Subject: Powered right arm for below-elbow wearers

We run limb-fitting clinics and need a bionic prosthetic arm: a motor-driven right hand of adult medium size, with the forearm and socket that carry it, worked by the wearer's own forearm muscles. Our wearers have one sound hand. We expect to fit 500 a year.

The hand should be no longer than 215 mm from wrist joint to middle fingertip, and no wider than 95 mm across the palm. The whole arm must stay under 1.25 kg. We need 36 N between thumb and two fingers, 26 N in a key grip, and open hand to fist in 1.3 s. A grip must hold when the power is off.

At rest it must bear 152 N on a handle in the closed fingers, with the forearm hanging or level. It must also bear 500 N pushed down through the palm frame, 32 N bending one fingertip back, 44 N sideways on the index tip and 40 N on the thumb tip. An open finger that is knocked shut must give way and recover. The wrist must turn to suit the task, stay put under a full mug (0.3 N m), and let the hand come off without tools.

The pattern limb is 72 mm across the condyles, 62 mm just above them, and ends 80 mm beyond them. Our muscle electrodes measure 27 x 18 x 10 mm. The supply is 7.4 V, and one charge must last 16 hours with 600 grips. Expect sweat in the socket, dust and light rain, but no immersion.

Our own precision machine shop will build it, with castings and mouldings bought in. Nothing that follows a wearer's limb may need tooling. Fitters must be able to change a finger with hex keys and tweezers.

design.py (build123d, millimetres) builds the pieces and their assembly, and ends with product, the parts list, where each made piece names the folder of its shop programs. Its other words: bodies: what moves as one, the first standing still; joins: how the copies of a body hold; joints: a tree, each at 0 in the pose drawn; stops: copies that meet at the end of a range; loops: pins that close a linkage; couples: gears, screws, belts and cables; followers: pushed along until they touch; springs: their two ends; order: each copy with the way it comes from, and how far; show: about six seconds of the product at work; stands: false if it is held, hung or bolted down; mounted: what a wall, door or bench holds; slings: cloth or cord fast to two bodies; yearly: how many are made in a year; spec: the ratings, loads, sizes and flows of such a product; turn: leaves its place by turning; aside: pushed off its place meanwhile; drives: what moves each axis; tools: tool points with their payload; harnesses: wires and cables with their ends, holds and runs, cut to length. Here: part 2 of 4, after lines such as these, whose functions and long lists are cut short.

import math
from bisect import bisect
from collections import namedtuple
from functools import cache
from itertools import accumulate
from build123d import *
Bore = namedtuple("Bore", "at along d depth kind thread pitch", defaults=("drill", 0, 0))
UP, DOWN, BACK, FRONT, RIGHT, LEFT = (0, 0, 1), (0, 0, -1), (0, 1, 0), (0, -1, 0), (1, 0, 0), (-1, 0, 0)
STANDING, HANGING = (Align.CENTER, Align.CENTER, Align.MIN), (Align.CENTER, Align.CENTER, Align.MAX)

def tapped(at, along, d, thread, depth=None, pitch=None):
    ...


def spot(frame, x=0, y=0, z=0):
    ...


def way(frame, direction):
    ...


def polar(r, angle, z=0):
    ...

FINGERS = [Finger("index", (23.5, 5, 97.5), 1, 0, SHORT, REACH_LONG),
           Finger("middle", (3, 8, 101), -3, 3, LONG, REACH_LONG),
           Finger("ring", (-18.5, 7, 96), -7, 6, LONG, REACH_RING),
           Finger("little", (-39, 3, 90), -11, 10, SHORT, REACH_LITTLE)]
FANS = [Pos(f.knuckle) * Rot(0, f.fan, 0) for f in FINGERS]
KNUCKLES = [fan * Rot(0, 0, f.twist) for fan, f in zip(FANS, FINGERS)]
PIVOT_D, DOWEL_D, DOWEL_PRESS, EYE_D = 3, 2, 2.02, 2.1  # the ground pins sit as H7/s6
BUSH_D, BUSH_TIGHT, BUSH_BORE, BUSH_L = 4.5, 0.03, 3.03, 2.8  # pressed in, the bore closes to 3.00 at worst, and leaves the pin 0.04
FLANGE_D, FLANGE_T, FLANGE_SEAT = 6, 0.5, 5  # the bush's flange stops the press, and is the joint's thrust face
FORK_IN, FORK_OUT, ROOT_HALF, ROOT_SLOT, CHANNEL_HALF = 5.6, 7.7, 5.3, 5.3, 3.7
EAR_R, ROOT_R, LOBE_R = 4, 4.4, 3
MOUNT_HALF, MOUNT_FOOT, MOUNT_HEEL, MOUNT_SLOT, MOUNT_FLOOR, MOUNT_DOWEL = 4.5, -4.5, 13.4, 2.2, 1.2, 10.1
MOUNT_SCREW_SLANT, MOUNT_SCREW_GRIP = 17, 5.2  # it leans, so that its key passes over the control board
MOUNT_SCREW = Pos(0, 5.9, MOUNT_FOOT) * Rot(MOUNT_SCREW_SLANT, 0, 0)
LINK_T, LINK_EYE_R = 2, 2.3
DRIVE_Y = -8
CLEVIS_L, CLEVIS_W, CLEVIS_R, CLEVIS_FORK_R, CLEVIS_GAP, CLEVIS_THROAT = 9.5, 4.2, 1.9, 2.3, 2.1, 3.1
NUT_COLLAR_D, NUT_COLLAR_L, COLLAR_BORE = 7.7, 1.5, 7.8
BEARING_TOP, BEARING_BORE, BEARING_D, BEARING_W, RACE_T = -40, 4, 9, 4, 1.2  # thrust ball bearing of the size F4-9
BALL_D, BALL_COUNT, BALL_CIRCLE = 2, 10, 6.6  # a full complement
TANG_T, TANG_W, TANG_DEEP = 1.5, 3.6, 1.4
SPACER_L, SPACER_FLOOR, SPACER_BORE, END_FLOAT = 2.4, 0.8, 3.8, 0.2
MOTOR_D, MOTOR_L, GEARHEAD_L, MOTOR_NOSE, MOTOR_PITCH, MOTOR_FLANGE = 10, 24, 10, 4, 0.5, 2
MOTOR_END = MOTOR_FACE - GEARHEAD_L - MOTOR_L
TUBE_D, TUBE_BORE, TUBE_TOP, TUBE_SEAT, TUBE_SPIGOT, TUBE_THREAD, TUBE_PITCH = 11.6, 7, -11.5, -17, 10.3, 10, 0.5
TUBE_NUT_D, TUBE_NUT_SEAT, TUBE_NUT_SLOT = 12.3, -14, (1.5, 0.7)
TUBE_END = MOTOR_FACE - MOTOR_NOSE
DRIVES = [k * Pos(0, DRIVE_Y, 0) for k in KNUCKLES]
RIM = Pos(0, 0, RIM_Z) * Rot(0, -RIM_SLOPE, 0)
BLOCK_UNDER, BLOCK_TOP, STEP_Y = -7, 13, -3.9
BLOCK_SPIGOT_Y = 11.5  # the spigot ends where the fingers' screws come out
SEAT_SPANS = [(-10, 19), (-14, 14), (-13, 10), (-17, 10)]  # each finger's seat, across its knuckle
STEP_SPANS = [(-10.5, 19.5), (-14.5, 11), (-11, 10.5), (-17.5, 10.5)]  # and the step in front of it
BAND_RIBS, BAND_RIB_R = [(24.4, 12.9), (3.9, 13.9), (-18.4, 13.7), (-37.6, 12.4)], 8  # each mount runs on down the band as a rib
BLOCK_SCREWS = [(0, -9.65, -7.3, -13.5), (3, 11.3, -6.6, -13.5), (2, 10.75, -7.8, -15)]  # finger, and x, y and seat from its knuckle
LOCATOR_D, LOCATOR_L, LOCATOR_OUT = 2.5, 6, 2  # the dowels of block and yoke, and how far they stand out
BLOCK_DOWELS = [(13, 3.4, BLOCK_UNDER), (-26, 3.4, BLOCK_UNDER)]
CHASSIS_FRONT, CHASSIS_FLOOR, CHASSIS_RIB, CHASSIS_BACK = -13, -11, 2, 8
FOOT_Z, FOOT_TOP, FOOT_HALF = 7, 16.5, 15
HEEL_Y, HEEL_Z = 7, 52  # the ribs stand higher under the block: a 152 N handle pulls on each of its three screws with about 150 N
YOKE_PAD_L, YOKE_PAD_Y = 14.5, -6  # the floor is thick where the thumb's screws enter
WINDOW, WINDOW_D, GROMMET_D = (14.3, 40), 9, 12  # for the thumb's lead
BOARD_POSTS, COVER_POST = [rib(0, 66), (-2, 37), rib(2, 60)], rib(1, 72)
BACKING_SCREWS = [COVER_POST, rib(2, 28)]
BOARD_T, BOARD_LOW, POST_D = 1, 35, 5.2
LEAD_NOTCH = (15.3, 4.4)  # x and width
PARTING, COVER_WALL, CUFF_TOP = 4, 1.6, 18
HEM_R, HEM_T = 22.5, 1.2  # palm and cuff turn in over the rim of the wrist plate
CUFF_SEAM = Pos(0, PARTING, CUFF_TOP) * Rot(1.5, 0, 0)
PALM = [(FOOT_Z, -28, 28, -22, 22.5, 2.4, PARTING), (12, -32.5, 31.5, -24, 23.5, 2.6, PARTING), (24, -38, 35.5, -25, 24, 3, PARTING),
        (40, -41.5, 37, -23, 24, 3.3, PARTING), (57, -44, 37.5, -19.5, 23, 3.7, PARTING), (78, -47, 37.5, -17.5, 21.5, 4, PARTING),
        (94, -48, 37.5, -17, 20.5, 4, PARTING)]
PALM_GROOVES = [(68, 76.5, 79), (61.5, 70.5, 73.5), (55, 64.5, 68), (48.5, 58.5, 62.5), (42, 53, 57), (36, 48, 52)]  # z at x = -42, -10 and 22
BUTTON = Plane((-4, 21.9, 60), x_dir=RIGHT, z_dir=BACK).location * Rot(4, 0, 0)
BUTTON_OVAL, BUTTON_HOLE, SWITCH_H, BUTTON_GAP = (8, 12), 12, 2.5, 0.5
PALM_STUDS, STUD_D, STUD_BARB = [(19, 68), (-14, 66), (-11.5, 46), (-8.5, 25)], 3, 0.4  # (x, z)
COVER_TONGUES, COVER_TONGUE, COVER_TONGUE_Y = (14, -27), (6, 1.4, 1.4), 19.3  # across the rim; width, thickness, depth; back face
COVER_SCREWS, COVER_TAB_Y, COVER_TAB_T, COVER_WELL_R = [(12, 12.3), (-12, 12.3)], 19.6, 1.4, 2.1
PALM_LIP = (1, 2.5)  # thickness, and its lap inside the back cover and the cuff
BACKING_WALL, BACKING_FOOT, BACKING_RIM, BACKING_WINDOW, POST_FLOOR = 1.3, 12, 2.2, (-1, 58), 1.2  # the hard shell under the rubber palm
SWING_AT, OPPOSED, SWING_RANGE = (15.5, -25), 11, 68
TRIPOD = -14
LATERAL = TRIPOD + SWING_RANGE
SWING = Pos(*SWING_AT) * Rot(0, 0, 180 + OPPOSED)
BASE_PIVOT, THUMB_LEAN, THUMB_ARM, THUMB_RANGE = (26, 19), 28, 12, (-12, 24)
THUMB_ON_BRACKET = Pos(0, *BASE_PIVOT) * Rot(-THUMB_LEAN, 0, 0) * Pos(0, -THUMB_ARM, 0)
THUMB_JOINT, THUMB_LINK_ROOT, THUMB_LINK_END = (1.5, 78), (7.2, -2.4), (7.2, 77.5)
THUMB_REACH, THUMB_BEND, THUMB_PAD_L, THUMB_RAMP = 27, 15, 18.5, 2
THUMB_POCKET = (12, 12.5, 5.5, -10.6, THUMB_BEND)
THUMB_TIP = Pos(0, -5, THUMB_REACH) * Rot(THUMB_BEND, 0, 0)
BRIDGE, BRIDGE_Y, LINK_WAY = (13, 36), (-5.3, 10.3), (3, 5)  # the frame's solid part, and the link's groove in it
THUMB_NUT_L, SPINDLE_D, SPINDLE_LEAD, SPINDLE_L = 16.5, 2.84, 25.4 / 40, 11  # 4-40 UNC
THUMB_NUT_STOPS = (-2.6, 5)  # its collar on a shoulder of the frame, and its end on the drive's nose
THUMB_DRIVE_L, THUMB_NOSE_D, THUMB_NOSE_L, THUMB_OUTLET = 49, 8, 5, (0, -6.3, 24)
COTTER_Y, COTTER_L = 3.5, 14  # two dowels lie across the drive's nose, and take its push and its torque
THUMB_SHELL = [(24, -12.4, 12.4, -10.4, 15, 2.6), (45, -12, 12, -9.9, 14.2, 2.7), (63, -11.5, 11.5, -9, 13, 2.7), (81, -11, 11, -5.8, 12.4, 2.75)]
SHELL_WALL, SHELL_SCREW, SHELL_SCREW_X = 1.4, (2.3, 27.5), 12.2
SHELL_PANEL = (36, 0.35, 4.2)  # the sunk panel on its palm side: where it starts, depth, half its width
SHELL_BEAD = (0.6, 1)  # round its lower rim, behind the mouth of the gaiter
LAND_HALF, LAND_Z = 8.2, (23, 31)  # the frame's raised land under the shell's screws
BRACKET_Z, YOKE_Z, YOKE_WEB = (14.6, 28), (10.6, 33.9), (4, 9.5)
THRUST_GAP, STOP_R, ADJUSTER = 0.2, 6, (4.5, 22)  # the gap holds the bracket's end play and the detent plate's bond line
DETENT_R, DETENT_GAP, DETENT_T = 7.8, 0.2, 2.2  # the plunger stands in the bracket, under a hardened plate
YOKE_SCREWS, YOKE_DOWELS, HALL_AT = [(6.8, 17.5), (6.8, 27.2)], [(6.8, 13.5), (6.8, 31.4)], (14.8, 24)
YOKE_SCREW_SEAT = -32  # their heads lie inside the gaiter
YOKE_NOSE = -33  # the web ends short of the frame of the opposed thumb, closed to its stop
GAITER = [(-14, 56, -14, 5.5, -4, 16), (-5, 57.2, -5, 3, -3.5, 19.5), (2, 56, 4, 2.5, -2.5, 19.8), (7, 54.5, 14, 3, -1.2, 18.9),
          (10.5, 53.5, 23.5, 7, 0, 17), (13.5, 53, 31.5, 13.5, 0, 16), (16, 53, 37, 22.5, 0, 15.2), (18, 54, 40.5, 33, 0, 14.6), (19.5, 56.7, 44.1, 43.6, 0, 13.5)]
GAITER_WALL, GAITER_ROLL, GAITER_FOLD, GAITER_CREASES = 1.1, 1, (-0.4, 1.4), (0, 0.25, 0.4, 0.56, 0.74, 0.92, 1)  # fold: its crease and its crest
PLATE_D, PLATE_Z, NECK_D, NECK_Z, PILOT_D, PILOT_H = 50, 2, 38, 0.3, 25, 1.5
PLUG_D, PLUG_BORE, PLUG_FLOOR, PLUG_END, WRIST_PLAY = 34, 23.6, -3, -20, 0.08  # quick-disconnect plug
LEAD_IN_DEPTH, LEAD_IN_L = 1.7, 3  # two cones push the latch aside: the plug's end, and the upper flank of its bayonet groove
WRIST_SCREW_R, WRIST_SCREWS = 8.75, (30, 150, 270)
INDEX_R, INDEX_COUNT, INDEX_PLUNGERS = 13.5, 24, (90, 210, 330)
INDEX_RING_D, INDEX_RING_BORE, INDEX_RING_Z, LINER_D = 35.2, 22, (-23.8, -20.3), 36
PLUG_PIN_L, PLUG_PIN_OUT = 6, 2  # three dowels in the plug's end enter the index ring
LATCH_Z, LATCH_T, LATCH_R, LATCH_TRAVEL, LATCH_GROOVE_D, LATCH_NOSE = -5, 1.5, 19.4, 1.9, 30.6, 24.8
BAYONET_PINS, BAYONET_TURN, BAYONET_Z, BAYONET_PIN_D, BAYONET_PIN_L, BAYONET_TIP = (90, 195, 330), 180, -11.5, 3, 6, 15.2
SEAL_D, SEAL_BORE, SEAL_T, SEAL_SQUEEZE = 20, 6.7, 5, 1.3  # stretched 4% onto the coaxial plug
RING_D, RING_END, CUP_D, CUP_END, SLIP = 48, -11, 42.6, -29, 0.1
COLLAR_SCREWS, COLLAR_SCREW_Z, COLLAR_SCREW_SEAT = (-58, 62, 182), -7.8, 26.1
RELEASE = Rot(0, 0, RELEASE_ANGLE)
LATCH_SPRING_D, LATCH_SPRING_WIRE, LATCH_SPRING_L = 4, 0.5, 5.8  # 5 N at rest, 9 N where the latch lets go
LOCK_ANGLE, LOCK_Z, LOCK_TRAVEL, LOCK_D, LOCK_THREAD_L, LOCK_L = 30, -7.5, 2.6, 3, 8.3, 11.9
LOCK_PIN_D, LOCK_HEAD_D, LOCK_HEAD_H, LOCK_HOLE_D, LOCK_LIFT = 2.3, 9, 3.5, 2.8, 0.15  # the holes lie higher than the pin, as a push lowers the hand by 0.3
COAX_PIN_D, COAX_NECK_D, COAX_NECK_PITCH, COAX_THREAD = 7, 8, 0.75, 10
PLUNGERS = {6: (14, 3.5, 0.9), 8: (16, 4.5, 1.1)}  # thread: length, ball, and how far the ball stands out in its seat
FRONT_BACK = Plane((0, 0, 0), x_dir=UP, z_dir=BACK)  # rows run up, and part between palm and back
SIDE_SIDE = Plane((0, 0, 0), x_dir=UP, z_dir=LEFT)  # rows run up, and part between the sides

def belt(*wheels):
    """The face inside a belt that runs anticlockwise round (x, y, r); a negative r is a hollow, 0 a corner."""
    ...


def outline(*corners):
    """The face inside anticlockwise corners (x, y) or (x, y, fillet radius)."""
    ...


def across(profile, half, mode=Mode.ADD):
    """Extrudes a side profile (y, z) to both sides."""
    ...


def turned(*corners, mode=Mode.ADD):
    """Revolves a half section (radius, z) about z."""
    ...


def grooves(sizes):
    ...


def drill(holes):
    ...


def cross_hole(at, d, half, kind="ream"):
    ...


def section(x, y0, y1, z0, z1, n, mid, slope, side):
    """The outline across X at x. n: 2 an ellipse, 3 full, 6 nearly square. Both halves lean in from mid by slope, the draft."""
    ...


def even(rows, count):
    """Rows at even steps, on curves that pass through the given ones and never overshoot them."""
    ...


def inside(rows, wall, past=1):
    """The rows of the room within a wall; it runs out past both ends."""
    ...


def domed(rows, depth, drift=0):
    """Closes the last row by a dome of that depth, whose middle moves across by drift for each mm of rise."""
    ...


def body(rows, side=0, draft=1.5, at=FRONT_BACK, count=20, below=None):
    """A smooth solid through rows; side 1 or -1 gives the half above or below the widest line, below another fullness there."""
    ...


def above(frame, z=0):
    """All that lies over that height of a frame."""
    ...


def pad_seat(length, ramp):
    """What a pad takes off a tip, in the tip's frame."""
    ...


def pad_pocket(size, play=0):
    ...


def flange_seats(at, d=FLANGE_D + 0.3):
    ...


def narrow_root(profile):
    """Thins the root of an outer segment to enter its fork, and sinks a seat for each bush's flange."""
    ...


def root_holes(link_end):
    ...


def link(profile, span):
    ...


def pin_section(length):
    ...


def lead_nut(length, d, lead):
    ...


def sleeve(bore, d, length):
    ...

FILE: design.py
def make_thrust_race():
    with BuildPart() as p:
        add(sleeve(BEARING_BORE, BEARING_D - 0.2, RACE_T))
        with Locations((0, 0, BEARING_W / 2)):
            Torus(BALL_CIRCLE / 2, BALL_D / 2, mode=Mode.SUBTRACT)
    return p.part


def make_thrust_bearing():
    """The balls and the race that stands still."""
    with BuildPart() as p:
        add(Pos(0, 0, BEARING_W - RACE_T) * sleeve(BEARING_BORE + 0.2, BEARING_D, RACE_T))
        with Locations((0, 0, BEARING_W / 2)), PolarLocations(BALL_CIRCLE / 2, BALL_COUNT):
            Sphere(BALL_D / 2)
    return p.part


def make_gearmotor():
    """Its flange is tightened against the end of the tube."""
    r, end, flange = MOTOR_D / 2, -GEARHEAD_L - MOTOR_L, -MOTOR_NOSE - MOTOR_FLANGE
    with BuildPart() as p:
        turned((0, end), (r - 0.4, end), (r, end + 0.4), (r, -GEARHEAD_L - 0.3), (r - 0.3, -GEARHEAD_L), (r, 0.3 - GEARHEAD_L), (r, flange), (TUBE_D / 2, flange),
               (TUBE_D / 2, -MOTOR_NOSE), (r, -MOTOR_NOSE), (r, -0.3), (r - 0.3, 0), (TANG_W / 2 + 0.03, 0), (TANG_W / 2 + 0.03, -4), (0, -4))
        with Locations(*[(side * (r + 1.25), 0, flange) for side in (1, -1)]):  # for a spanner
            Box(2, TUBE_D, MOTOR_FLANGE, align=STANDING, mode=Mode.SUBTRACT)
    return p.part


def make_gearmotor_shaft():
    shoulder = SPACER_FLOOR - 0.1
    with BuildPart() as p:
        with Locations((0, 0, -3.95)):
            Cylinder(TANG_W / 2, 3.95 + shoulder + TANG_DEEP, align=STANDING)
        with Locations(*[(side * (TANG_T / 2 + 0.98), 0, shoulder) for side in (1, -1)]):
            Box(2, 6, 3, align=STANDING, mode=Mode.SUBTRACT)
    return p.part


# ======== Knuckle block and chassis
ON_BLOCK = RIM.inverse()
BLOCK_FRONT = [(-43.5, -12.3, 7), (-27.8, -12.3, 1.5), (-27.8, -7, 2.05), (-23.6, -7, 2.05), (-23.6, -10.2, 1), (-8.2, -9.4, 1), (-8.2, -4.8, 2.05), (-4, -4.8, 2.05),
               (-4, -8.8, 1), (11.6, -8.8, 1), (11.6, -5.7, 2.05), (15.8, -5.7, 2.05), (15.8, -10.8, 1.5), (33, -10.8, 6)]  # four lugs, one round each drive


def block_band():
    with BuildSketch() as s:
        add(outline(*BLOCK_FRONT, (33, -2, 2.05), (37.6, -2, 2), (37.6, 19.6, 11.5), (-5, 21.6, 250), (-47.4, 19.6, 11.5), (-47.4, -2.5, 1.5), (-43.5, -2.5, 2.05)))
        with Locations(*BAND_RIBS):
            Circle(BAND_RIB_R)
        fillet([v for v in s.vertices() if any(abs(math.dist((v.X, v.Y), at) - BAND_RIB_R) < 0.001 for at in BAND_RIBS)], 4)
    return s.face()


def tongue_pockets():
    """Their floors, under the band."""
    wide, thick, deep = COVER_TONGUE
    with BuildSketch(Plane.XY.offset(deep + 0.2)) as s:
        with Locations(*[(u, COVER_TONGUE_Y + 0.1) for u in COVER_TONGUES]):
            RectangleRounded(wide + 3, thick + 1.4, 1.1, align=(Align.CENTER, Align.MAX))
    return s.sketch


def block_spigot():
    return outline(*BLOCK_FRONT, (33, BLOCK_SPIGOT_Y, 2), (-43.5, BLOCK_SPIGOT_Y, 1.5))


def seat_pockets(k):
    """Finger k's seat and the step in front of it, as (outline, height) in its fanned frame."""
    (a, b), (left, right) = SEAT_SPANS[k], STEP_SPANS[k]
    return [(outline((a, -26), (b, -26), (b, 30), (a, 30)), MOUNT_FOOT),
            (Rot(0, 0, FINGERS[k].twist) * outline((left, -26), (right, -26), (right, STEP_Y, 2.2), (left, STEP_Y, 2.2)), TUBE_TOP)]


def seat_holes(k):
    """The holes at finger k, in its fanned frame."""
    turn = Rot(0, 0, FINGERS[k].twist)
    under = BLOCK_UNDER - spot(ON_BLOCK * FANS[k])[2] - 1.2
    holes = [Bore(spot(turn, 0, DRIVE_Y, under), UP, TUBE_SPIGOT, TUBE_NUT_SEAT - under + 1, "ream"),
             Bore(spot(turn, 0, DRIVE_Y, MOUNT_FOOT), DOWN, TUBE_NUT_D + 0.2, MOUNT_FOOT - TUBE_NUT_SEAT, "flat"),
             Bore(spot(turn, 0, MOUNT_DOWEL, MOUNT_FOOT), DOWN, DOWEL_D + 0.05, LOCATOR_OUT + 0.2, "ream"),
             Bore(spot(turn, 0, DRIVE_Y, under), UP, 12, TUBE_SEAT - under, "flat")]
    for x, y, seat in (s[1:] for s in BLOCK_SCREWS if s[0] == k):
        holes += [Bore((x, y, MOUNT_FOOT), DOWN, 5.7, MOUNT_FOOT - seat, "flat"), Bore((x, y, under), UP, 3.2, seat - under + 0.3)]
    return holes


def mount_screw_holes(k):
    frame = ON_BLOCK * KNUCKLES[k] * MOUNT_SCREW
    along = way(frame, UP)
    long = round((spot(frame)[2] - BLOCK_UNDER + 1) / along[2], 1)
    return [Bore(spot(frame, z=-long), along, 6, long - MOUNT_SCREW_GRIP, "flat"), Bore(spot(frame, z=-long), along, 3.2, long + 0.8)]


BLOCK_DOWEL_HOLES = [Bore(at, UP, LOCATOR_D + 0.05, LOCATOR_OUT + 0.5, "ream") for at in BLOCK_DOWELS]


def make_knuckle_block():
    with BuildPart() as p:
        extrude(block_band(), BLOCK_TOP)
        extrude(block_spigot(), BLOCK_UNDER)
        for k, fan in enumerate(FANS):
            for pocket, z in seat_pockets(k):
                extrude(ON_BLOCK * fan * Pos(0, 0, z) * pocket, 25, mode=Mode.SUBTRACT)
            with Locations(ON_BLOCK * fan):
                drill(seat_holes(k))
            drill(mount_screw_holes(k))
        extrude(tongue_pockets(), 12, dir=DOWN, mode=Mode.SUBTRACT)
        drill(BLOCK_DOWEL_HOLES)
    return p.part


def chassis_outline():
    top = [spot(RIM, u, 0, BLOCK_UNDER)[::2] for u in (21.5, -32)]
    return outline((-21, FOOT_Z, 2), (21, FOOT_Z, 2), (26.5, 18, 8), (*top[0], 1), (*top[1], 1), (-25, 18, 8))


def chassis_pocket(pad=0):
    """The four channels that the drives lie in; the middle finger's ends short by pad."""
    with BuildSketch() as s:
        for drive, f in zip(DRIVES, FINGERS):
            wide, slim, step, end = TUBE_D / 2 + 0.35, MOTOR_D / 2 + 0.35, TUBE_END - MOTOR_FLANGE - 0.5, MOTOR_END - 1 + pad * (f is FINGERS[1])
            with Locations(Pos(drive.position.X, drive.position.Z) * Rot(0, 0, -f.fan)):
                left, right = (12 * (f is FINGERS[k]) for k in (-1, 0))  # the outer two are open at the side
                add(outline((-slim - left, end, 2.6), (slim + right, end, 2.6), (slim + right, step - 3), (wide + right, step, 3), (wide + right, -10),
                            (-wide - left, -10), (-wide - left, step, 3), (-slim - left, step - 3)))
    return s.sketch


def chassis_reliefs():
    """Where the ribs stay clear of the board, as (outline, y); the posts of board and cover stand on."""
    low = outline((-45, -5), (-FOOT_HALF, -5), (-FOOT_HALF, FOOT_TOP, 2), (FOOT_HALF, FOOT_TOP, 2), (FOOT_HALF, -5), (40, -5), (40, HEEL_Z), (-45, HEEL_Z))
    reliefs = []
    for region, y in ((low, CHASSIS_RIB), (outline((-45, HEEL_Z - 6), (40, HEEL_Z - 6), (40, 90), (-45, 90)), HEEL_Y)):
        with BuildSketch() as s:
            add(region)
            with Locations(*BOARD_POSTS, COVER_POST):
                Circle(POST_D / 2, mode=Mode.SUBTRACT)
        reliefs.append((s.sketch, y))
    return reliefs


def lead_well():
    return outline((-4.2, 2), (4.2, 2), (4.2, 24, 2.6), (-4.2, 24, 2.6))


def block_screw_hole(k, x, y):
    mouth = Axis(spot(FANS[k], x, y), way(FANS[k], DOWN)).intersect(Plane(RIM).offset(BLOCK_UNDER))
    return tapped(tuple(mouth), way(FANS[k], DOWN), 3, 8)


WELL_FLOOR = -4.2
CHASSIS_HOLES = [*(tapped((x, CHASSIS_BACK, z), FRONT, 2, 5.5) for x, z in BOARD_POSTS + COVER_SCREWS),
                 *(Bore((x, CHASSIS_FLOOR, z), FRONT, STUD_D, 2.5) for x, z in PALM_STUDS),
                 Bore((HALL_AT[0], CHASSIS_RIB, HALL_AT[1]), FRONT, 3.1, 15.5),
                 *(Bore((WINDOW[0], CHASSIS_RIB, WINDOW[1]), FRONT, d, CHASSIS_RIB - floor, "flat") for d, floor in ((WINDOW_D, CHASSIS_FRONT - 0.5), (GROMMET_D + 0.5, CHASSIS_FLOOR)))]
CHASSIS_FRONT_HOLES = [*(Bore((x, CHASSIS_FRONT, z), BACK, LOCATOR_D + 0.02, LOCATOR_OUT + 0.5, "ream") for x, z in YOKE_DOWELS),
                       *(tapped((x, CHASSIS_FRONT, z), BACK, 2.5, 8) for x, z in YOKE_SCREWS), *(tapped((x, CHASSIS_FRONT, z), BACK, 2, 5.5) for x, z in BACKING_SCREWS)]
CHASSIS_END_HOLES = [*(tapped(polar(WRIST_SCREW_R, a, FOOT_Z), UP, 3, 6.8, 7.6) for a in WRIST_SCREWS), *(block_screw_hole(*s[:3]) for s in BLOCK_SCREWS),
                     *(Bore(spot(RIM, *at), way(RIM, DOWN), LOCATOR_D, LOCATOR_L - LOCATOR_OUT, "ream") for at in BLOCK_DOWELS)]


def make_chassis():
    with BuildPart() as p:
        extrude(Plane.XZ.offset(-CHASSIS_FRONT) * chassis_outline(), CHASSIS_BACK - CHASSIS_FRONT, dir=BACK)
        for pocket, floor in (*chassis_reliefs(), (chassis_pocket(), YOKE_PAD_Y), (chassis_pocket(YOKE_PAD_L), CHASSIS_FLOOR), (lead_well(), WELL_FLOOR)):
            extrude(Plane.XZ.offset(-floor) * pocket, 30, dir=BACK, mode=Mode.SUBTRACT)
        drill(CHASSIS_HOLES + CHASSIS_FRONT_HOLES + CHASSIS_END_HOLES)
    return p.part


def board_outline():
    """Seen from the back of the hand, with a notch for the thumb's lead and one for a post of the cover."""
    x, half, post, tab = -LEAD_NOTCH[0], LEAD_NOTCH[1] / 2, -COVER_POST[0], -BOARD_POSTS[1][0]
    return outline((-32, BOARD_LOW, 1), (x - half, BOARD_LOW), (x - half, 45, 2), (x + half, 45, 2), (x + half, BOARD_LOW),
                   (tab - 3.5, BOARD_LOW), (tab - 2, BOARD_LOW - 1, 1), (tab + 2, BOARD_LOW - 1, 1), (tab + 3.5, BOARD_LOW), (35, BOARD_LOW, 1), (40, 70.5, 2),
                   (post + 4, 74.3), (post + 4, 68, 3), (post - 4, 68, 3), (post - 4, 75.3), (-32, 79.3, 2))


def make_control_board():
    with BuildPart() as p:
        extrude(board_outline(), BOARD_T)
        with Locations(*[(-x, z) for x, z in BOARD_POSTS]):
            Hole(1.1)
    return p.part


# ======== Covers
@cache
def palm_skin(side):
    return body(PALM, side)


@cache
def palm_room(side):
    with BuildPart() as p:
        add(body([(*r[:6], PARTING - side) for r in inside(PALM, COVER_WALL)], side))
        with BuildSketch():  # the hem passes round the foot of the chassis, and runs straight across the seam, so that it draws
            Circle(HEM_R)
            Rectangle(PLATE_D, 0.3 - CHASSIS_FRONT, align=(Align.CENTER, Align.MAX))
            Rectangle(2 * HEM_R - 1, PLATE_D, mode=Mode.INTERSECT)
        opening = extrude(amount=CUFF_TOP, mode=Mode.PRIVATE)
        add(above(Pos(), FOOT_Z + HEM_T) + opening, mode=Mode.INTERSECT)
    return p.part


def on_palm(x, z):
    """The point of the palm's face there, and its outward normal."""
    return min(palm_skin(-1).find_intersection_points(Axis((x, -50, z), BACK)), key=lambda hit: hit[0].Y)


def crease(line, r=1.5, deep=0.7):
    """A round groove along points (x, z) of the palm."""
    path = Edge.make_spline([point + normal * (r - deep) for point, normal in (on_palm(x, z) for x, z in line)])
    return Solid.sweep(Face(Wire.make_circle(r, Plane(path @ 0, z_dir=path % 0))), path)


def palm_creases():
    lines = []
    for a, b, c in PALM_GROOVES:
        start, end = -35.2 - 0.145 * a, 36.5 if c > 60 else -8 - (57 - c)
        xs = [start + (end - start) * (1 - math.cos(math.pi * k / 16)) / 2 for k in range(17)]
        lines.append([(x, b + (c - a) / 2 * (x + 10) / 32 + ((a + c) / 2 - b) * ((x + 10) / 32) ** 2) for x in xs])
    for wide, high, first, last in ((21, 28.5, 118, 228), (26.5, 33, 142, 218)):  # folds round the ball of the thumb
        lines.append([(17 + wide * math.cos(t), 29.5 + high * math.sin(t)) for t in (math.radians(first + (last - first) * k / 10) for k in range(11))])
    return [crease(line) for line in lines]


def gaiter_ring(t, swell=0, wall=0):
    """The gaiter's outline at t, from 0 in the palm to 1 on the thumb. In the web the folds are a third as deep. Within a wall it runs out past both ends."""
    seams = [[(r[4], r[0], r[1]) for r in GAITER], [(r[4] + 3.5 * (r[3] < 10), r[2], r[3]) for r in GAITER], [(r[5], k, 0) for k, r in enumerate(GAITER)]]
    top, low, size = (Vector(Edge.make_spline([Vector(p) for p in seam], parameters=list(range(len(GAITER)))).geom_adaptor().Value(t * (len(GAITER) - 1))) for seam in seams)
    up = (top - low).normalized()
    top, low, wide = top + up * ((swell + 2 * GAITER_FOLD[0]) / 3 - wall), low - up * (swell - wall), size.X + swell - wall
    high, past = (top - low).length / 2, 0.3 * ((t == 1) - (t == 0)) * bool(wall)
    return Plane((top + low) / 2, x_dir=up.cross(Vector(RIGHT)), z_dir=up) * section(past, -wide, wide, -high, high, (2.6, 2.2 + 0.4 * t ** 4), 0, 0, 0)


@cache
def gaiter_skin(wall=0):
    """A bellows of 40 Shore A, with a solid roll at its mouth. The inside follows the folds, which hold the length that the swing takes.
    With the lateral thumb wide open, one flank stretches by 10 to 20% and pulls back with about 0.1 N m."""
    crease, crest = GAITER_FOLD
    creases = {t: gaiter_ring(t, crease, wall * (1.4 if t in GAITER_CREASES[1:-2] else 1)) for t in GAITER_CREASES}  # deeper inside, so that the slanting flanks keep the wall
    folds = [Solid.make_loft([creases[a], gaiter_ring((a + b) / 2, crest if 0 < a < b < 1 else crease + GAITER_ROLL * (b == 1 and not wall), wall), creases[b]])
             for a, b in zip(GAITER_CREASES, GAITER_CREASES[1:])]
    return SWING * folds[0].fuse(*folds[1:], glue=True)


def palm_hollow():
    with BuildPart() as p:
        add(palm_room(-1))
        add(above(RIM, -2), mode=Mode.SUBTRACT)
        extrude(RIM * Pos(0, 0, -3) * block_spigot(), 6)
    return p.part


def palm_stud(x, z):
    """A post that backs the palm against the chassis, and buttons into its floor."""
    r, floor, root = STUD_D / 2, CHASSIS_FLOOR - CHASSIS_FRONT, on_palm(x, z)[0].Y + COVER_WALL / 2 + 0.2 - CHASSIS_FRONT
    with BuildPart() as p:
        turned((0, root), (r + 1, root), (r + 0.8, 0), (r, 0), (r, floor), (r + STUD_BARB, floor), (r + STUD_BARB, floor + 0.5), (r - 0.4, floor + 1.7), (0, floor + 1.7))
    return Plane((x, CHASSIS_FRONT, z), z_dir=BACK) * p.part


def palm_lips():
    """Along each side seam, a root on the wall and a lip that lies inside the back cover."""
    thick, lap = PALM_LIP
    with BuildPart() as p:
        for column in (1, 2):
            for outer, y0, y1 in ((COVER_WALL / 2, BACKING_RIM + 0.2, PARTING - 0.1), (COVER_WALL + 0.3, PARTING - 0.1, PARTING + lap)):
                a, b = (Edge.make_spline([Vector(r[column], y0, r[0]) for r in even(inside(PALM, wall), 20)]) for wall in (outer, COVER_WALL + 0.3 + thick))
                extrude(Face(Wire([a, Edge.make_line(a @ 1, b @ 1), b, Edge.make_line(b @ 0, a @ 0)])), y1 - y0, dir=BACK)
        add(above(RIM, -3), mode=Mode.SUBTRACT)
        add(above(Pos(), BACKING_FOOT), mode=Mode.INTERSECT)
    return p.part


def make_palm():
    with BuildPart() as p:
        add(palm_skin(-1))
        add(above(RIM), mode=Mode.SUBTRACT)
        for groove in palm_creases():
            add(groove, mode=Mode.SUBTRACT)
        add(palm_hollow(), mode=Mode.SUBTRACT)
        add(gaiter_skin(GAITER_WALL), mode=Mode.SUBTRACT)
        add([palm_stud(x, z) for x, z in PALM_STUDS])
        add(palm_lips())
    return p.part


@cache
def backing_skin(wall=0):
    return body([(*r[:6], PARTING + 1 + bool(wall)) for r in inside(PALM, COVER_WALL + 0.05 + wall)], -1)


def backing_wells():
    """What the palm's studs and the shell's screws pass through."""
    with BuildPart() as p:
        for places, floor, r in ((PALM_STUDS, 0, STUD_D / 2 + 0.9), (BACKING_SCREWS, POST_FLOOR, 2.1)):
            with Locations(*[Plane((x, CHASSIS_FRONT - floor, z), z_dir=FRONT) for x, z in places]):
                Cone(r, r + 0.3, 15, align=STANDING)
    return p.part


def make_palm_shell():
    """Backs the rubber palm. It stands on the chassis with six posts, two of them screwed down."""
    x, z = BACKING_WINDOW
    with BuildPart() as room:
        add(backing_skin(BACKING_WALL))
        for places, r in ((PALM_STUDS, 3.4), (BACKING_SCREWS, 3.1)):
            with Locations(*[Plane((u, CHASSIS_FRONT, v), z_dir=FRONT) for u, v in places]):
                Cone(r, r + 0.3, 15, align=STANDING, mode=Mode.SUBTRACT)
    with BuildPart() as p:
        add(backing_skin())
        top = [spot(RIM, u, 0, BLOCK_UNDER - 0.3)[::2] for u in (50, -60)]
        extrude(Plane.XZ.offset(-BACKING_RIM) * outline((-60, BACKING_FOOT), (x, BACKING_FOOT, 2), (x, z, 14), (50, z), *top), 40, dir=FRONT, mode=Mode.INTERSECT)
        add([room.part, backing_wells()], mode=Mode.SUBTRACT)
        drill([Bore((u, CHASSIS_FRONT, v), FRONT, 2.4, 2, "flat") for u, v in BACKING_SCREWS])
    return p.part


def make_gaiter():
    with BuildPart() as p:
        add(gaiter_skin())
        add(gaiter_skin(GAITER_WALL), mode=Mode.SUBTRACT)
        add(palm_skin(-1), mode=Mode.SUBTRACT)
        Cylinder(PLATE_D / 2 + 0.8, 2 * FOOT_Z + 1, mode=Mode.SUBTRACT)
    return p.part


def cover_wells(grown=0, start=CHASSIS_BACK + COVER_TAB_T):
    """The drafted wells over the cover's screws."""
    with BuildPart() as p:
        with Locations(*[Plane((x, start, z), z_dir=BACK) for x, z in COVER_SCREWS]):
            Cone(COVER_WELL_R + grown, COVER_WELL_R + grown + 0.2, 20, align=STANDING)
    return p.part


def make_cuff():
    """Two plugs, 0.3 tight, hold it in the wells of the cover's screws."""
    with BuildPart() as p:
        add(palm_skin(1))
        add(palm_room(1) - cover_wells(0.2, COVER_TAB_Y - 5), mode=Mode.SUBTRACT)
        add(above(CUFF_SEAM), mode=Mode.SUBTRACT)
    return p.part


def button_recess():
    with BuildPart() as p:
        with BuildSketch(BUTTON):
            Ellipse(BUTTON_OVAL[0] + 0.2, BUTTON_OVAL[1] + 0.2)
        extrude(amount=3, dir=BACK)
        with Locations(Plane(BUTTON.position, z_dir=BACK)):
            Cone(BUTTON_HOLE / 2 - 0.1, BUTTON_HOLE / 2 + 0.1, 6)
    return p.part


def cover_hollow():
    with BuildPart() as p:
        add(palm_room(1))
        with BuildSketch(BUTTON * Pos(0, 0, -1.3)):  # the wall follows the button's recess
            Ellipse(BUTTON_OVAL[0] + 1.5, BUTTON_OVAL[1] + 1.5)
        extrude(amount=3, dir=BACK, mode=Mode.SUBTRACT)
        with Locations(Plane((COVER_POST[0], CHASSIS_BACK, COVER_POST[1]), z_dir=BACK)):  # a cored post stands on the chassis
            Cone(2.1, 2.3, 16, align=STANDING, mode=Mode.SUBTRACT)
            Cone(1.1, 0.95, 11, align=STANDING)
        with Locations(*[CUFF_SEAM * Pos(x, COVER_TAB_Y - COVER_TAB_T - PARTING) for x, _ in COVER_SCREWS]):  # roots of the tabs
            Box(6, 8, COVER_TAB_T, align=(Align.CENTER, Align.MIN, Align.MIN), mode=Mode.SUBTRACT)
        with Locations(*[RIM * Pos(u, COVER_TONGUE_Y - COVER_TONGUE[1]) for u in COVER_TONGUES]):  # and of the tongues
            Box(COVER_TONGUE[0], 8, 2 * COVER_TONGUE[2], align=(Align.CENTER, Align.MIN, Align.CENTER), mode=Mode.SUBTRACT)
    return p.part

def cover_tabs():
    """They reach down inside the cuff, each with a well that stands on the foot of the chassis."""
    with BuildPart() as p:
        for x, z in COVER_SCREWS:
            with Locations(Plane((x, COVER_TAB_Y, z), x_dir=UP, z_dir=FRONT)):
                Cone(COVER_WELL_R + 1.3, COVER_WELL_R + 1.15, COVER_TAB_Y - CHASSIS_BACK, align=STANDING)
                Box(CUFF_TOP + 1 - z, 6, COVER_TAB_T, align=(Align.MIN, Align.CENTER, Align.MIN))
        add(cover_wells(), mode=Mode.SUBTRACT)
        drill([Bore((x, CHASSIS_BACK, z), BACK, 2.4, 2, "flat") for x, z in COVER_SCREWS])
    return p.part


def make_back_cover():
    with BuildPart() as p:
        add(palm_skin(1))
        add(above(RIM), mode=Mode.SUBTRACT)
        add(above(CUFF_SEAM), mode=Mode.INTERSECT)
        add(button_recess(), mode=Mode.SUBTRACT)
        add(cover_hollow(), mode=Mode.SUBTRACT)
        add(cover_tabs())
        with Locations(*[RIM * Pos(u, COVER_TONGUE_Y) for u in COVER_TONGUES]):
            Box(*COVER_TONGUE, align=(Align.CENTER, Align.MAX, Align.MIN))
    return p.part


def make_programme_button():
    """A rubber membrane, whose stem stands over the switch on the board."""
    a, b = BUTTON_OVAL
    x, y, z = BUTTON.position
    with BuildPart() as p:
        with BuildSketch(BUTTON):
            Ellipse(a, b)
        extrude(amount=1, dir=BACK)
        with BuildSketch(BUTTON):
            with PolarLocations(7, 8):
                Rectangle(12, 0.8)
            Ellipse(a - 0.7, b - 0.7, mode=Mode.INTERSECT)
            Ellipse(0.6 * a, 0.55 * b)
        extrude(amount=1.5, dir=BACK)
        with Locations(Plane((x, y + 0.5, z), z_dir=FRONT)):
            Cone(2.4, 1.8, y + 0.5 - CHASSIS_BACK - BOARD_T - SWITCH_H - BUTTON_GAP, align=STANDING)
    return p.part


# ======== Thumb
def dimple(at, along, thread, gap):
    """The seat of a plunger's ball, across a gap."""
    _, ball, out = PLUNGERS[thread]
    deep = ball / 2 * (math.sqrt(2) - 1) + out - gap
    return Bore(at, along, 2 * deep, deep, "cone")


DETENT_Z = BRACKET_Z[1] + FLANGE_T + THRUST_GAP
YOKE_GAP = (BRACKET_Z[0] - FLANGE_T, DETENT_Z + DETENT_T)
DETENTS = [spot(SWING * Rot(0, 0, swing), 0, DETENT_R)[:2] for swing in (TRIPOD, LATERAL)]
STOP_AT = spot(SWING * Rot(0, 0, LATERAL), -ROOT_HALF - DOWEL_D / 2, STOP_R)[:2]
ADJUSTER_TIP = SWING * Rot(0, 0, TRIPOD) * Pos(ROOT_HALF, *ADJUSTER) * Rot(0, 90, 0)
YOKE_H = YOKE_Z[1] - YOKE_Z[0]
YOKE_HOLES = [Bore((*SWING_AT, YOKE_Z[1]), DOWN, PIVOT_D, YOKE_H + 0.5, "ream"), Bore((*STOP_AT, YOKE_Z[1]), DOWN, DOWEL_D, YOKE_H + 0.3, "ream")]
YOKE_SCREW_HOLES = [Bore((x, YOKE_SCREW_SEAT, z), BACK, 2.7, CHASSIS_FRONT - YOKE_SCREW_SEAT + 0.3) for x, z in YOKE_SCREWS]
YOKE_SIDE_HOLES = [tapped(spot(ADJUSTER_TIP, z=7.5), way(ADJUSTER_TIP, DOWN), 3, 8),
                   *(Bore((x, CHASSIS_FRONT, z), FRONT, LOCATOR_D, LOCATOR_L - LOCATOR_OUT, "ream") for x, z in YOKE_DOWELS)]
SWING_SHAFT = pin_section(YOKE_H)


def yoke_outline():
    return belt((YOKE_WEB[0], CHASSIS_FRONT, 0), (YOKE_WEB[0] + 1.5, YOKE_NOSE + 1.5, 1.5), (*SWING_AT, 9), (*STOP_AT, 2.4), (STOP_AT[0] + 1, CHASSIS_FRONT, 0))


def plunger_way():
    """Where the plunger's tail swings past the lower lug."""
    x, y = SWING_AT
    return belt((*DETENTS[0], 4.3), (x - 4.3, y - 20, 0), (x + 20, y - 20, 0), (x + 20, y + 1, 0), (*DETENTS[-1], 4.3), (x, y, -3.45))


def yoke_screw_seat():
    """The flat on the web's nose, between the lugs."""
    (left, right), (low, high) = YOKE_WEB, YOKE_GAP
    return Plane.XZ.offset(-YOKE_SCREW_SEAT) * outline((left - 10, low), (right + 10, low), (right + 10, high), (left - 10, high))


def make_thumb_yoke():
    with BuildPart() as p:
        extrude(Pos(0, 0, YOKE_Z[0]) * yoke_outline(), YOKE_H)
        with Locations((YOKE_WEB[1], SWING_AT[1], YOKE_GAP[0])):
            Box(30, 30, YOKE_GAP[1] - YOKE_GAP[0], align=(Align.MIN, Align.CENTER, Align.MIN), mode=Mode.SUBTRACT)
        extrude(plunger_way(), YOKE_GAP[0] + 1, mode=Mode.SUBTRACT)
        extrude(yoke_screw_seat(), 5, dir=FRONT, mode=Mode.SUBTRACT)
        drill(YOKE_HOLES + YOKE_SCREW_HOLES + YOKE_SIDE_HOLES)
    return p.part


DETENT_HOLES = [*(Bore((*at, DETENT_Z), UP, d + 0.1, DETENT_T + 0.3) for at, d in ((SWING_AT, PIVOT_D), (STOP_AT, DOWEL_D))),
                *(dimple((*at, DETENT_Z), UP, 8, DETENT_GAP) for at in DETENTS)]


def detent_outline():
    return belt((*SWING_AT, 3.6), (*DETENTS[0], 2.7), (*spot(SWING * Rot(0, 0, (TRIPOD + LATERAL) / 2), 0, 4.5)[:2], 5.8), (*DETENTS[-1], 2.7), (*STOP_AT, 2.4))


def make_detent_plate():
    """Hardened. It is bonded under the upper lug, and the shaft and the stop pin pass through it."""
    with BuildPart() as p:
        extrude(Pos(0, 0, DETENT_Z) * detent_outline(), DETENT_T)
        drill(DETENT_HOLES)
    return p.part


def make_swing_shaft():
    with BuildPart() as p:
        turned(*SWING_SHAFT)
    return p.part


ANCHOR, LINK_ANCHOR = spot(THUMB_ON_BRACKET)[1:], spot(THUMB_ON_BRACKET, 0, *THUMB_LINK_ROOT)[1:]
BRACKET_THROAT, BRACKET_HEEL = 12.5, 5
BRACKET_CROSS_HOLES = [cross_hole(BASE_PIVOT, BUSH_D, ROOT_HALF), cross_hole(ANCHOR, EYE_D, ROOT_HALF), cross_hole(LINK_ANCHOR, DOWEL_D, ROOT_HALF)]
BRACKET_FACES = flange_seats(BASE_PIVOT)
BRACKET_TOP_HOLES = [Bore((0, 0, BRACKET_Z[1]), DOWN, BUSH_D, BRACKET_Z[1] - BRACKET_Z[0] + 0.5, "ream"),
                     tapped((0, DETENT_R, BRACKET_Z[1]), DOWN, 8, BRACKET_Z[1] - BRACKET_Z[0] + 2.5)]
MAGNET_SEAT = Bore((0, -ROOT_HALF, HALL_AT[1]), BACK, 3.1, 1.3)


def bracket_outline():
    return belt((-ROOT_HALF, BRACKET_Z[0], 0), (*BASE_PIVOT, BASE_PIVOT[1] - BRACKET_Z[0]), (*ANCHOR, BRACKET_Z[1] - ANCHOR[1]), (-ROOT_HALF, BRACKET_Z[1], 0))


def bracket_slot():
    return outline((-ROOT_SLOT / 2, BRACKET_THROAT, 1.55), (ROOT_SLOT / 2, BRACKET_THROAT, 1.55), (ROOT_SLOT / 2, 36), (-ROOT_SLOT / 2, 36))


def make_thumb_bracket():
    with BuildPart() as p:
        across(bracket_outline(), ROOT_HALF)
        extrude(outline((-ROOT_HALF, -ROOT_HALF, BRACKET_HEEL), (ROOT_HALF, -ROOT_HALF, BRACKET_HEEL), (ROOT_HALF, 40), (-ROOT_HALF, 40)), 40, mode=Mode.INTERSECT)
        extrude(bracket_slot(), 40, mode=Mode.SUBTRACT)
        drill([*BRACKET_CROSS_HOLES, *BRACKET_FACES, *BRACKET_TOP_HOLES, MAGNET_SEAT])
    return p.part


THUMB_DRIVE_FACE = BRIDGE[1] - THUMB_NOSE_L
COTTERS = [(side * COTTER_Y, BRIDGE[1] - THUMB_NOSE_L / 2) for side in (1, -1)]
FRAME_SHOULDER = CLEVIS_L + THUMB_NUT_L - NUT_COLLAR_L + THUMB_NUT_STOPS[0]
FRAME_CROSS_HOLES = [cross_hole((THUMB_ARM, 0), PIVOT_D, FORK_OUT), cross_hole(THUMB_JOINT, PIVOT_D, FORK_OUT), *(cross_hole(at, DOWEL_D, FORK_OUT) for at in COTTERS)]
FRAME_SCREW_HOLES = [tapped((side * LAND_HALF, *SHELL_SCREW), (-side, 0, 0), 2, 4.9, 7.5) for side in (1, -1)]
FRAME_BORES = [Bore((0, 0, BRIDGE[1]), DOWN, TUBE_BORE, BRIDGE[1] - BRIDGE[0] + 0.5, "ream"), Bore((0, 0, BRIDGE[1]), DOWN, THUMB_NOSE_D, BRIDGE[1] - FRAME_SHOULDER, "flat"),
               Bore((0, 0, BRIDGE[1] + 3), DOWN, 10.5, 3, "flat")]


def frame_outline():
    return belt((THUMB_ARM, 0, EAR_R), (BRIDGE_Y[1] + 8, 19, -8), (BRIDGE_Y[1] - 4, BRIDGE[1], 4), (12.5, 46, -6), (*THUMB_JOINT, EAR_R),
                (-9.5, 44, -6), (BRIDGE_Y[0] + 4, BRIDGE[1], 4), (BRIDGE_Y[0] + 2, BRIDGE[0], 2))


def frame_gaps():
    """The two forks, as (x, z)."""
    return [outline((-FORK_IN, -12), (FORK_IN, -12), (FORK_IN, BRIDGE[0], 2.6), (-FORK_IN, BRIDGE[0], 2.6)),
            outline((-FORK_IN, BRIDGE[1] - 0.1, 2.6), (FORK_IN, BRIDGE[1] - 0.1, 2.6), (FORK_IN, 90), (-FORK_IN, 90))]


def frame_reliefs():
    """What is taken off each side, below and above the land."""
    return [outline((-20, low), (30, low), (30, high), (-20, high)) for low, high in ((-20, LAND_Z[0]), (LAND_Z[1], 100))]


def make_thumb_frame():
    with BuildPart() as p:
        across(frame_outline(), LAND_HALF)
        for side in (1, -1):
            for relief in frame_reliefs():
                extrude(Plane.YZ.offset(side * FORK_OUT) * relief, 1, dir=(side, 0, 0), mode=Mode.SUBTRACT)
        for gap in frame_gaps():
            extrude(Plane.XZ * gap, 20, both=True, mode=Mode.SUBTRACT)
        with Locations((0, LINK_WAY[1], sum(BRIDGE) / 2)):
            Box(LINK_WAY[0], 15, 30, align=(Align.CENTER, Align.MIN, Align.CENTER), mode=Mode.SUBTRACT)
        drill([*FRAME_CROSS_HOLES, *FRAME_SCREW_HOLES, *FRAME_BORES])
    return p.part


def make_thumb_nut():
    return lead_nut(THUMB_NUT_L, SPINDLE_D, SPINDLE_LEAD)


def make_thumb_drive():
    r, nose, end = MOTOR_D / 2, THUMB_NOSE_D / 2 - 0.02, THUMB_DRIVE_L - SPINDLE_L
    with BuildPart() as p:
        turned((0, 4), (SPINDLE_D / 2 + 0.03, 4), (SPINDLE_D / 2 + 0.03, 0), (nose - 0.3, 0), (nose, 0.3), (nose, THUMB_NOSE_L), (r, THUMB_NOSE_L),
               (r, end - MOTOR_L - 0.3), (r - 0.3, end - MOTOR_L), (r, end - MOTOR_L + 0.3), (r, end - 0.4), (r - 0.4, end), (0, end))
        drill([cross_hole((y, z - THUMB_DRIVE_FACE), DOWEL_D + 0.04, r) for y, z in COTTERS])
        with Locations(Pos(THUMB_OUTLET) * Pos(0, 0.5, 0)):  # outlet of the leads
            Box(4, 3, 4, align=STANDING)
    return p.part


def make_thumb_spindle():
    with BuildPart() as p:
        turned((0, -SPINDLE_L), (SPINDLE_D / 2 - 0.4, -SPINDLE_L), (SPINDLE_D / 2, 0.4 - SPINDLE_L), (SPINDLE_D / 2, 3.95), (0, 3.95))
    return p.part


THUMB_LINK_SPAN = math.dist(THUMB_LINK_ROOT, THUMB_LINK_END)


def thumb_link_outline(span):
    return belt((0, 0, LINK_EYE_R), (4.5, 4, -3), (4.5, span - 4, -3), (0, span, LINK_EYE_R), (-4.5, span - 4, -3), (-4.5, 4, -3))


def make_thumb_link():
    return link(thumb_link_outline, THUMB_LINK_SPAN)


SHELL_TOP = Pos(0, *THUMB_JOINT) * Rot(7, 0, 0)
SHELL_HOLES = [h for side in (1, -1) for h in (Bore((side * SHELL_SCREW_X, *SHELL_SCREW), (-side, 0, 0), 2.2, 5), Bore((side * SHELL_SCREW_X, *SHELL_SCREW), (-side, 0, 0), 4.5, 2.25, "cone"))]


def shell_hollow():
    with BuildPart() as p:
        add(body(inside(THUMB_SHELL, SHELL_WALL), draft=0, count=8))
        for side in (1, -1):  # a rib bears on each cheek of the frame
            ribs = [Plane((side * (x + 3), SHELL_SCREW[0], z)) * outline((-3, -w), (3, -w), (3, w), (-3, w)) for x, w, z in ((LAND_HALF + 0.06, 1.8, 24), (FORK_OUT - 0.04, 2.5, 84))]
            loft(ribs, mode=Mode.SUBTRACT)
    return p.part


def shell_crown():
    """What is left open over the shell's upper rim, with a notch for the pin."""
    with BuildPart() as p:
        add(above(SHELL_TOP, 0.5))
        across(belt((*THUMB_JOINT, 2.7), (THUMB_JOINT[0], THUMB_JOINT[1] + 6, 3.2)), 20)
    return p.part


def shell_panel():
    start, deep, half = SHELL_PANEL
    with BuildPart() as p:
        extrude(Plane.XZ * outline((-half, start, 2), (half, start, 2), (half + 0.6, 90), (-half - 0.6, 90)), 15, dir=FRONT)
        add(Pos(0, deep, 0) * body(THUMB_SHELL, draft=0, count=8), mode=Mode.SUBTRACT)
    return p.part


def shell_moulding():
    with BuildPart() as p:
        add(body(THUMB_SHELL, draft=0, count=8))
        z, *rim, n = inside(THUMB_SHELL, -SHELL_BEAD[0], 0)[0]
        extrude(Face(FRONT_BACK * section(z, *rim, n, sum(rim[2:]) / 2, 0, 0)), SHELL_BEAD[1], dir=UP)
        add(shell_hollow(), mode=Mode.SUBTRACT)
        add(shell_crown(), mode=Mode.SUBTRACT)
        add(shell_panel(), mode=Mode.SUBTRACT)
    return p.part


def make_thumb_shell():
    with BuildPart() as p:
        add(shell_moulding())
        drill(SHELL_HOLES)
    return p.part


THUMB_LINK_PIN = (THUMB_LINK_END[0] - THUMB_JOINT[0], THUMB_LINK_END[1] - THUMB_JOINT[1])


@cache
def thumb_tip_skin():
    rows = [(-5, -7, 9.5, -9.2, 9.2, 3), (5, -7.5, 9, -9.6, 9.6, 2.8), (12, -9, 7.5, -10, 10, 2.5), (THUMB_REACH, -12.5, 2.5, -9.6, 9.6, 2.3)]
    return body(domed(rows, 11, -0.3), at=SIDE_SIDE, count=26)


def thumb_tip_core():
    with BuildPart() as p:
        extrude(Plane.XZ * outline((-ROOT_SLOT / 2 - 0.3, -30), (ROOT_SLOT / 2 + 0.3, -30), (ROOT_SLOT / 2 - 0.05, 5), (-ROOT_SLOT / 2 + 0.05, 5)), 14, both=True)
        for x, wide, long, top in ((0, 4.8, 10, 7.5), (6.8, 2.6, 7.5, 8), (-6.8, 2.6, 7.5, 8)):  # hollows that keep the wall even
            with BuildSketch(Plane((x, 1, top), x_dir=RIGHT, z_dir=DOWN)):
                RectangleRounded(wide - 0.3, long, 1)
            extrude(amount=25, taper=-0.7)
    return p.part


def thumb_tip_moulding():
    with BuildPart() as p:
        add(thumb_tip_skin())
        across(belt((0, 0, ROOT_R), (*THUMB_LINK_PIN, LOBE_R), (8.5, 4.5, 0), (14, 4.5, 0), (14, 40, 0), (-20, 40, 0), (-20, 4.5, 0), (-5, 4.5, 0)), 14, Mode.INTERSECT)
        narrow_root(outline((-14, -8), (14, -8), (14, 4.5), (-14, 4.5)))
        add(thumb_tip_core(), mode=Mode.SUBTRACT)
        add(THUMB_TIP * pad_seat(THUMB_PAD_L, THUMB_RAMP), mode=Mode.SUBTRACT)
        add(THUMB_TIP * pad_pocket(THUMB_POCKET), mode=Mode.SUBTRACT)
        with Locations(THUMB_TIP * Pos(0, -5.6, -13.5)):  # crease at the nail's root
            Torus(14, 1.5, mode=Mode.SUBTRACT)
    return p.part


def make_thumb_tip():
    with BuildPart() as p:
        add(thumb_tip_moulding())
        drill(root_holes(THUMB_LINK_PIN))
    return p.part


def make_thumb_pad():
    with BuildPart() as p:
        add(THUMB_TIP.inverse() * thumb_tip_skin())
        add(pad_seat(THUMB_PAD_L, THUMB_RAMP), mode=Mode.INTERSECT)
        add(pad_pocket(THUMB_POCKET, 0.1))
    return p.part


# ======== Wrist
def wrist_holes(z, depth):
    return [Bore(polar(WRIST_SCREW_R, a, z), UP, 3.2, depth) for a in WRIST_SCREWS]


PLATE_OUTSIDE = [(NECK_D / 2, NECK_Z), (NECK_D / 2, PLATE_Z), (PLATE_D / 2 - 0.5, PLATE_Z), (PLATE_D / 2, PLATE_Z + 0.5), (PLATE_D / 2, PLATE_Z + 1.5),
                 (PLATE_D / 2 - 1.5, FOOT_Z)]
PLATE_GROOVE, PLATE_NOTCH = (PLATE_D - 5, PLATE_Z + 1.5, 1.5), (-6, 4, 20)  # over the flange: root, lower flank, width; at the back: x, width, floor
PLATE_HOLES = wrist_holes(NECK_Z + PILOT_H, 6)


def plate_notch():
    (x, wide, floor), (_, low, high) = PLATE_NOTCH, PLATE_GROOVE
    return Plane.XZ.offset(-floor) * belt(*[(x + side * (wide - high) / 2, low + high / 2, high / 2 + 0.3) for side in (-1, 1)])


def make_wrist_plate():
    with BuildPart() as p:
        turned(*PLATE_OUTSIDE, (COAX_NECK_D / 2 + 0.1, FOOT_Z), (COAX_NECK_D / 2 + 0.1, NECK_Z + PILOT_H), (PILOT_D / 2, NECK_Z + PILOT_H), (PILOT_D / 2, NECK_Z))
        grooves([PLATE_GROOVE])
        extrude(plate_notch(), 6, dir=BACK, mode=Mode.SUBTRACT)
        drill(PLATE_HOLES)
    return p.part


PLUG_R, PILOT_TOP = (PLUG_D - WRIST_PLAY) / 2, NECK_Z + PILOT_H - 0.2
PLUG_OUTSIDE = [(PLUG_R - LEAD_IN_DEPTH, PLUG_END), (PLUG_R, PLUG_END + LEAD_IN_L), (PLUG_R, NECK_Z), (PILOT_D / 2 - 0.03, NECK_Z), (PILOT_D / 2 - 0.03, PILOT_TOP - 0.3), (PILOT_D / 2 - 0.3, PILOT_TOP)]
LATCH_GROOVE = (LATCH_GROOVE_D, LATCH_Z - 0.05, LATCH_T + 0.4)  # root diameter, lower flank, width
BAYONET_GROOVE = (2 * BAYONET_TIP - 0.6, BAYONET_Z - BAYONET_PIN_D / 2 - 0.05, BAYONET_PIN_D + 0.4)  # less lift than the latch has, so that this springs back after a knock
BAYONET_ROOF = BAYONET_GROOVE[1] + BAYONET_GROOVE[2]
BAYONET_LEAD_IN = [(PLUG_R - LEAD_IN_DEPTH, BAYONET_ROOF), (PLUG_R, BAYONET_ROOF + LEAD_IN_L)]
PLUG_HOLES = [*wrist_holes(PLUG_FLOOR, 5.2), *(Bore(polar(INDEX_R, a, PLUG_END), UP, DOWEL_D, PLUG_PIN_L - PLUG_PIN_OUT, "ream") for a in INDEX_PLUNGERS),
              *(Bore(polar(PLUG_R, a, LOCK_Z + LOCK_LIFT), polar(-1, a), LOCK_HOLE_D, 2.7) for a in range(0, 360, 360 // INDEX_COUNT))]  # for the wrist lock


def bayonet_keyways():
    root, half = BAYONET_GROOVE[0] / 2, BAYONET_PIN_D / 2 + 0.5
    with BuildSketch(Plane.XY.offset(BAYONET_GROOVE[1])) as s:
        with Locations(*[Rot(0, 0, a - BAYONET_TURN) for a in BAYONET_PINS]):
            add(outline((root, -half, 1.1), (PLUG_R + 4, -half), (PLUG_R + 4, half), (root, half, 1.1)))
    return s.sketch


def make_wrist_plug():
    with BuildPart() as p:
        turned(*PLUG_OUTSIDE, (COAX_NECK_D / 2, PILOT_TOP), (COAX_NECK_D / 2, PLUG_FLOOR), (PLUG_BORE / 2, PLUG_FLOOR), (PLUG_BORE / 2, PLUG_END))
        grooves([LATCH_GROOVE, BAYONET_GROOVE])
        turned(*BAYONET_LEAD_IN, (PLUG_R + 1, BAYONET_ROOF), mode=Mode.SUBTRACT)
        extrude(bayonet_keyways(), 10, dir=DOWN, mode=Mode.SUBTRACT)
        drill(PLUG_HOLES)
    return p.part


def radial(r, d, depth, kind="drill"):
    return [Bore(polar(r, a, COLLAR_SCREW_Z), polar(-1, a), d, depth, kind) for a in COLLAR_SCREWS]


def lock_hole(r, d, depth):
    return Bore(polar(r, LOCK_ANGLE, LOCK_Z), polar(-1, LOCK_ANGLE), d, depth)


def notch(width, start, end):
    """A round-ended notch on the latch's line, between two distances toward the button."""
    return RELEASE * belt((0, -start, width / 2), (0, -end, width / 2))


LATCH_MID = LATCH_Z + LATCH_T / 2
CUP_TOP, CUP_FLOOR, CUP_R = LATCH_Z - 0.05, INDEX_RING_Z[0] - SLIP, (CUP_D - SLIP) / 2
CUP_OUTSIDE = [(CUP_R - 0.5, CUP_END), (CUP_R, CUP_END + 0.5), (CUP_R, CUP_TOP - 0.3), (CUP_R - 0.3, CUP_TOP)]
CUP_INSIDE = [(LINER_D / 2 + 0.3, CUP_TOP), (LINER_D / 2, CUP_TOP - 0.5), (LINER_D / 2, INDEX_RING_Z[1]), (INDEX_RING_D / 2 + SLIP, INDEX_RING_Z[1]),
              (INDEX_RING_D / 2 + SLIP, CUP_FLOOR)]
CUP_THREAD = tapped((0, 0, CUP_FLOOR), DOWN, COAX_THREAD, 8, pitch=1)
CUP_HOLES = [tapped(polar(INDEX_R, a, CUP_END), UP, 6, 8) for a in INDEX_PLUNGERS]
CUP_SIDE_HOLES = [lock_hole(CUP_R, LOCK_D + 0.2, 4), *(tapped(h.at, h.along, 2.5, 4.4) for h in radial(CUP_R, 0, 0)), *(Bore(polar(CUP_R, a, BAYONET_Z), polar(-1, a), BAYONET_PIN_D, 4, "ream") for a in BAYONET_PINS)]
SPRING_NOTCH, SPRING_ROOM = (LATCH_SPRING_D + 0.6, -16, -26), LATCH_SPRING_D / 2 + 0.15


def make_coupling_cup():
    with BuildPart() as p:
        turned((0, CUP_END), *CUP_OUTSIDE, *CUP_INSIDE, (0, CUP_FLOOR))
        extrude(Pos(0, 0, LATCH_MID - SPRING_ROOM) * notch(*SPRING_NOTCH), 3, mode=Mode.SUBTRACT)
        drill([CUP_THREAD, *CUP_HOLES, *CUP_SIDE_HOLES])
    return p.part


LINER_OUTSIDE = [(LINER_D / 2 - 0.02, INDEX_RING_Z[1]), (LINER_D / 2 - 0.02, CUP_TOP)]
LINER_INSIDE = [(PLUG_D / 2 + 0.5, CUP_TOP), (PLUG_D / 2, CUP_TOP - 1.8), (PLUG_D / 2, INDEX_RING_Z[1])]
LINER_HOLES = [lock_hole(LINER_D / 2, LOCK_PIN_D + 0.4, 1.5),
               *(Bore(polar(LINER_D / 2, a, BAYONET_Z), polar(-1, a), BAYONET_PIN_D + 0.2, 1.5) for a in BAYONET_PINS)]
LINER_RELIEF = (LINER_D - 0.8, COLLAR_SCREW_Z - 1.5, 3)  # clears the tips of the collar's screws


def make_cup_liner():
    """The plug's bearing. Its lower end holds the index ring down on the plungers, so that their force reaches neither hand nor latch."""
    with BuildPart() as p:
        turned(*LINER_OUTSIDE, *LINER_INSIDE)
        grooves([LINER_RELIEF])
        drill(LINER_HOLES)
    return p.part


INDEX_ANGLES = [k * 360 / INDEX_COUNT for k in range(INDEX_COUNT)]
INDEX_HOLES = [h for a in INDEX_ANGLES for h in (Bore(polar(INDEX_R, a, INDEX_RING_Z[0]), UP, EYE_D, 4), dimple(polar(INDEX_R, a, INDEX_RING_Z[0]), UP, 6, SLIP))]
INDEX_MOUTHS = [Bore(polar(INDEX_R, a, INDEX_RING_Z[1]), DOWN, EYE_D + 0.6, EYE_D / 2 + 0.3, "cone") for a in INDEX_ANGLES]


def make_index_ring():
    """Hardened, and captive in the cup. Each hole seats a ball from below, or takes a pin of the plug from above."""
    low, high = INDEX_RING_Z
    with BuildPart() as p:
        turned((INDEX_RING_BORE / 2, low), (INDEX_RING_D / 2, low), (INDEX_RING_D / 2, high), (INDEX_RING_BORE / 2, high))
        drill(INDEX_HOLES + INDEX_MOUTHS)
    return p.part


def seal_outline():
    with BuildSketch() as s:
        Circle(SEAL_D / 2)
        Circle(SEAL_BORE / 2, mode=Mode.SUBTRACT)
    return s.face()


def make_wrist_seal():
    """Closed-cell sponge under the socket's end. It keeps sweat from the contacts, and with about 7 N lifts the hand once it is turned to the keyways and released."""
    with BuildPart() as p:
        extrude(seal_outline(), SEAL_T)
    return p.part


RING_R, RING_ROOF = (RING_D - SLIP) / 2, LATCH_Z + LATCH_T + 0.15
RING_OUTSIDE = [(RING_R - 0.5, RING_END), (RING_R, RING_END + 0.5), (RING_R, 0)]
RING_INSIDE = [(PLUG_D / 2 + 0.5, 0), (PLUG_D / 2, -1), (PLUG_D / 2, RING_ROOF), (CUP_D / 2, RING_ROOF), (CUP_D / 2, RING_END)]
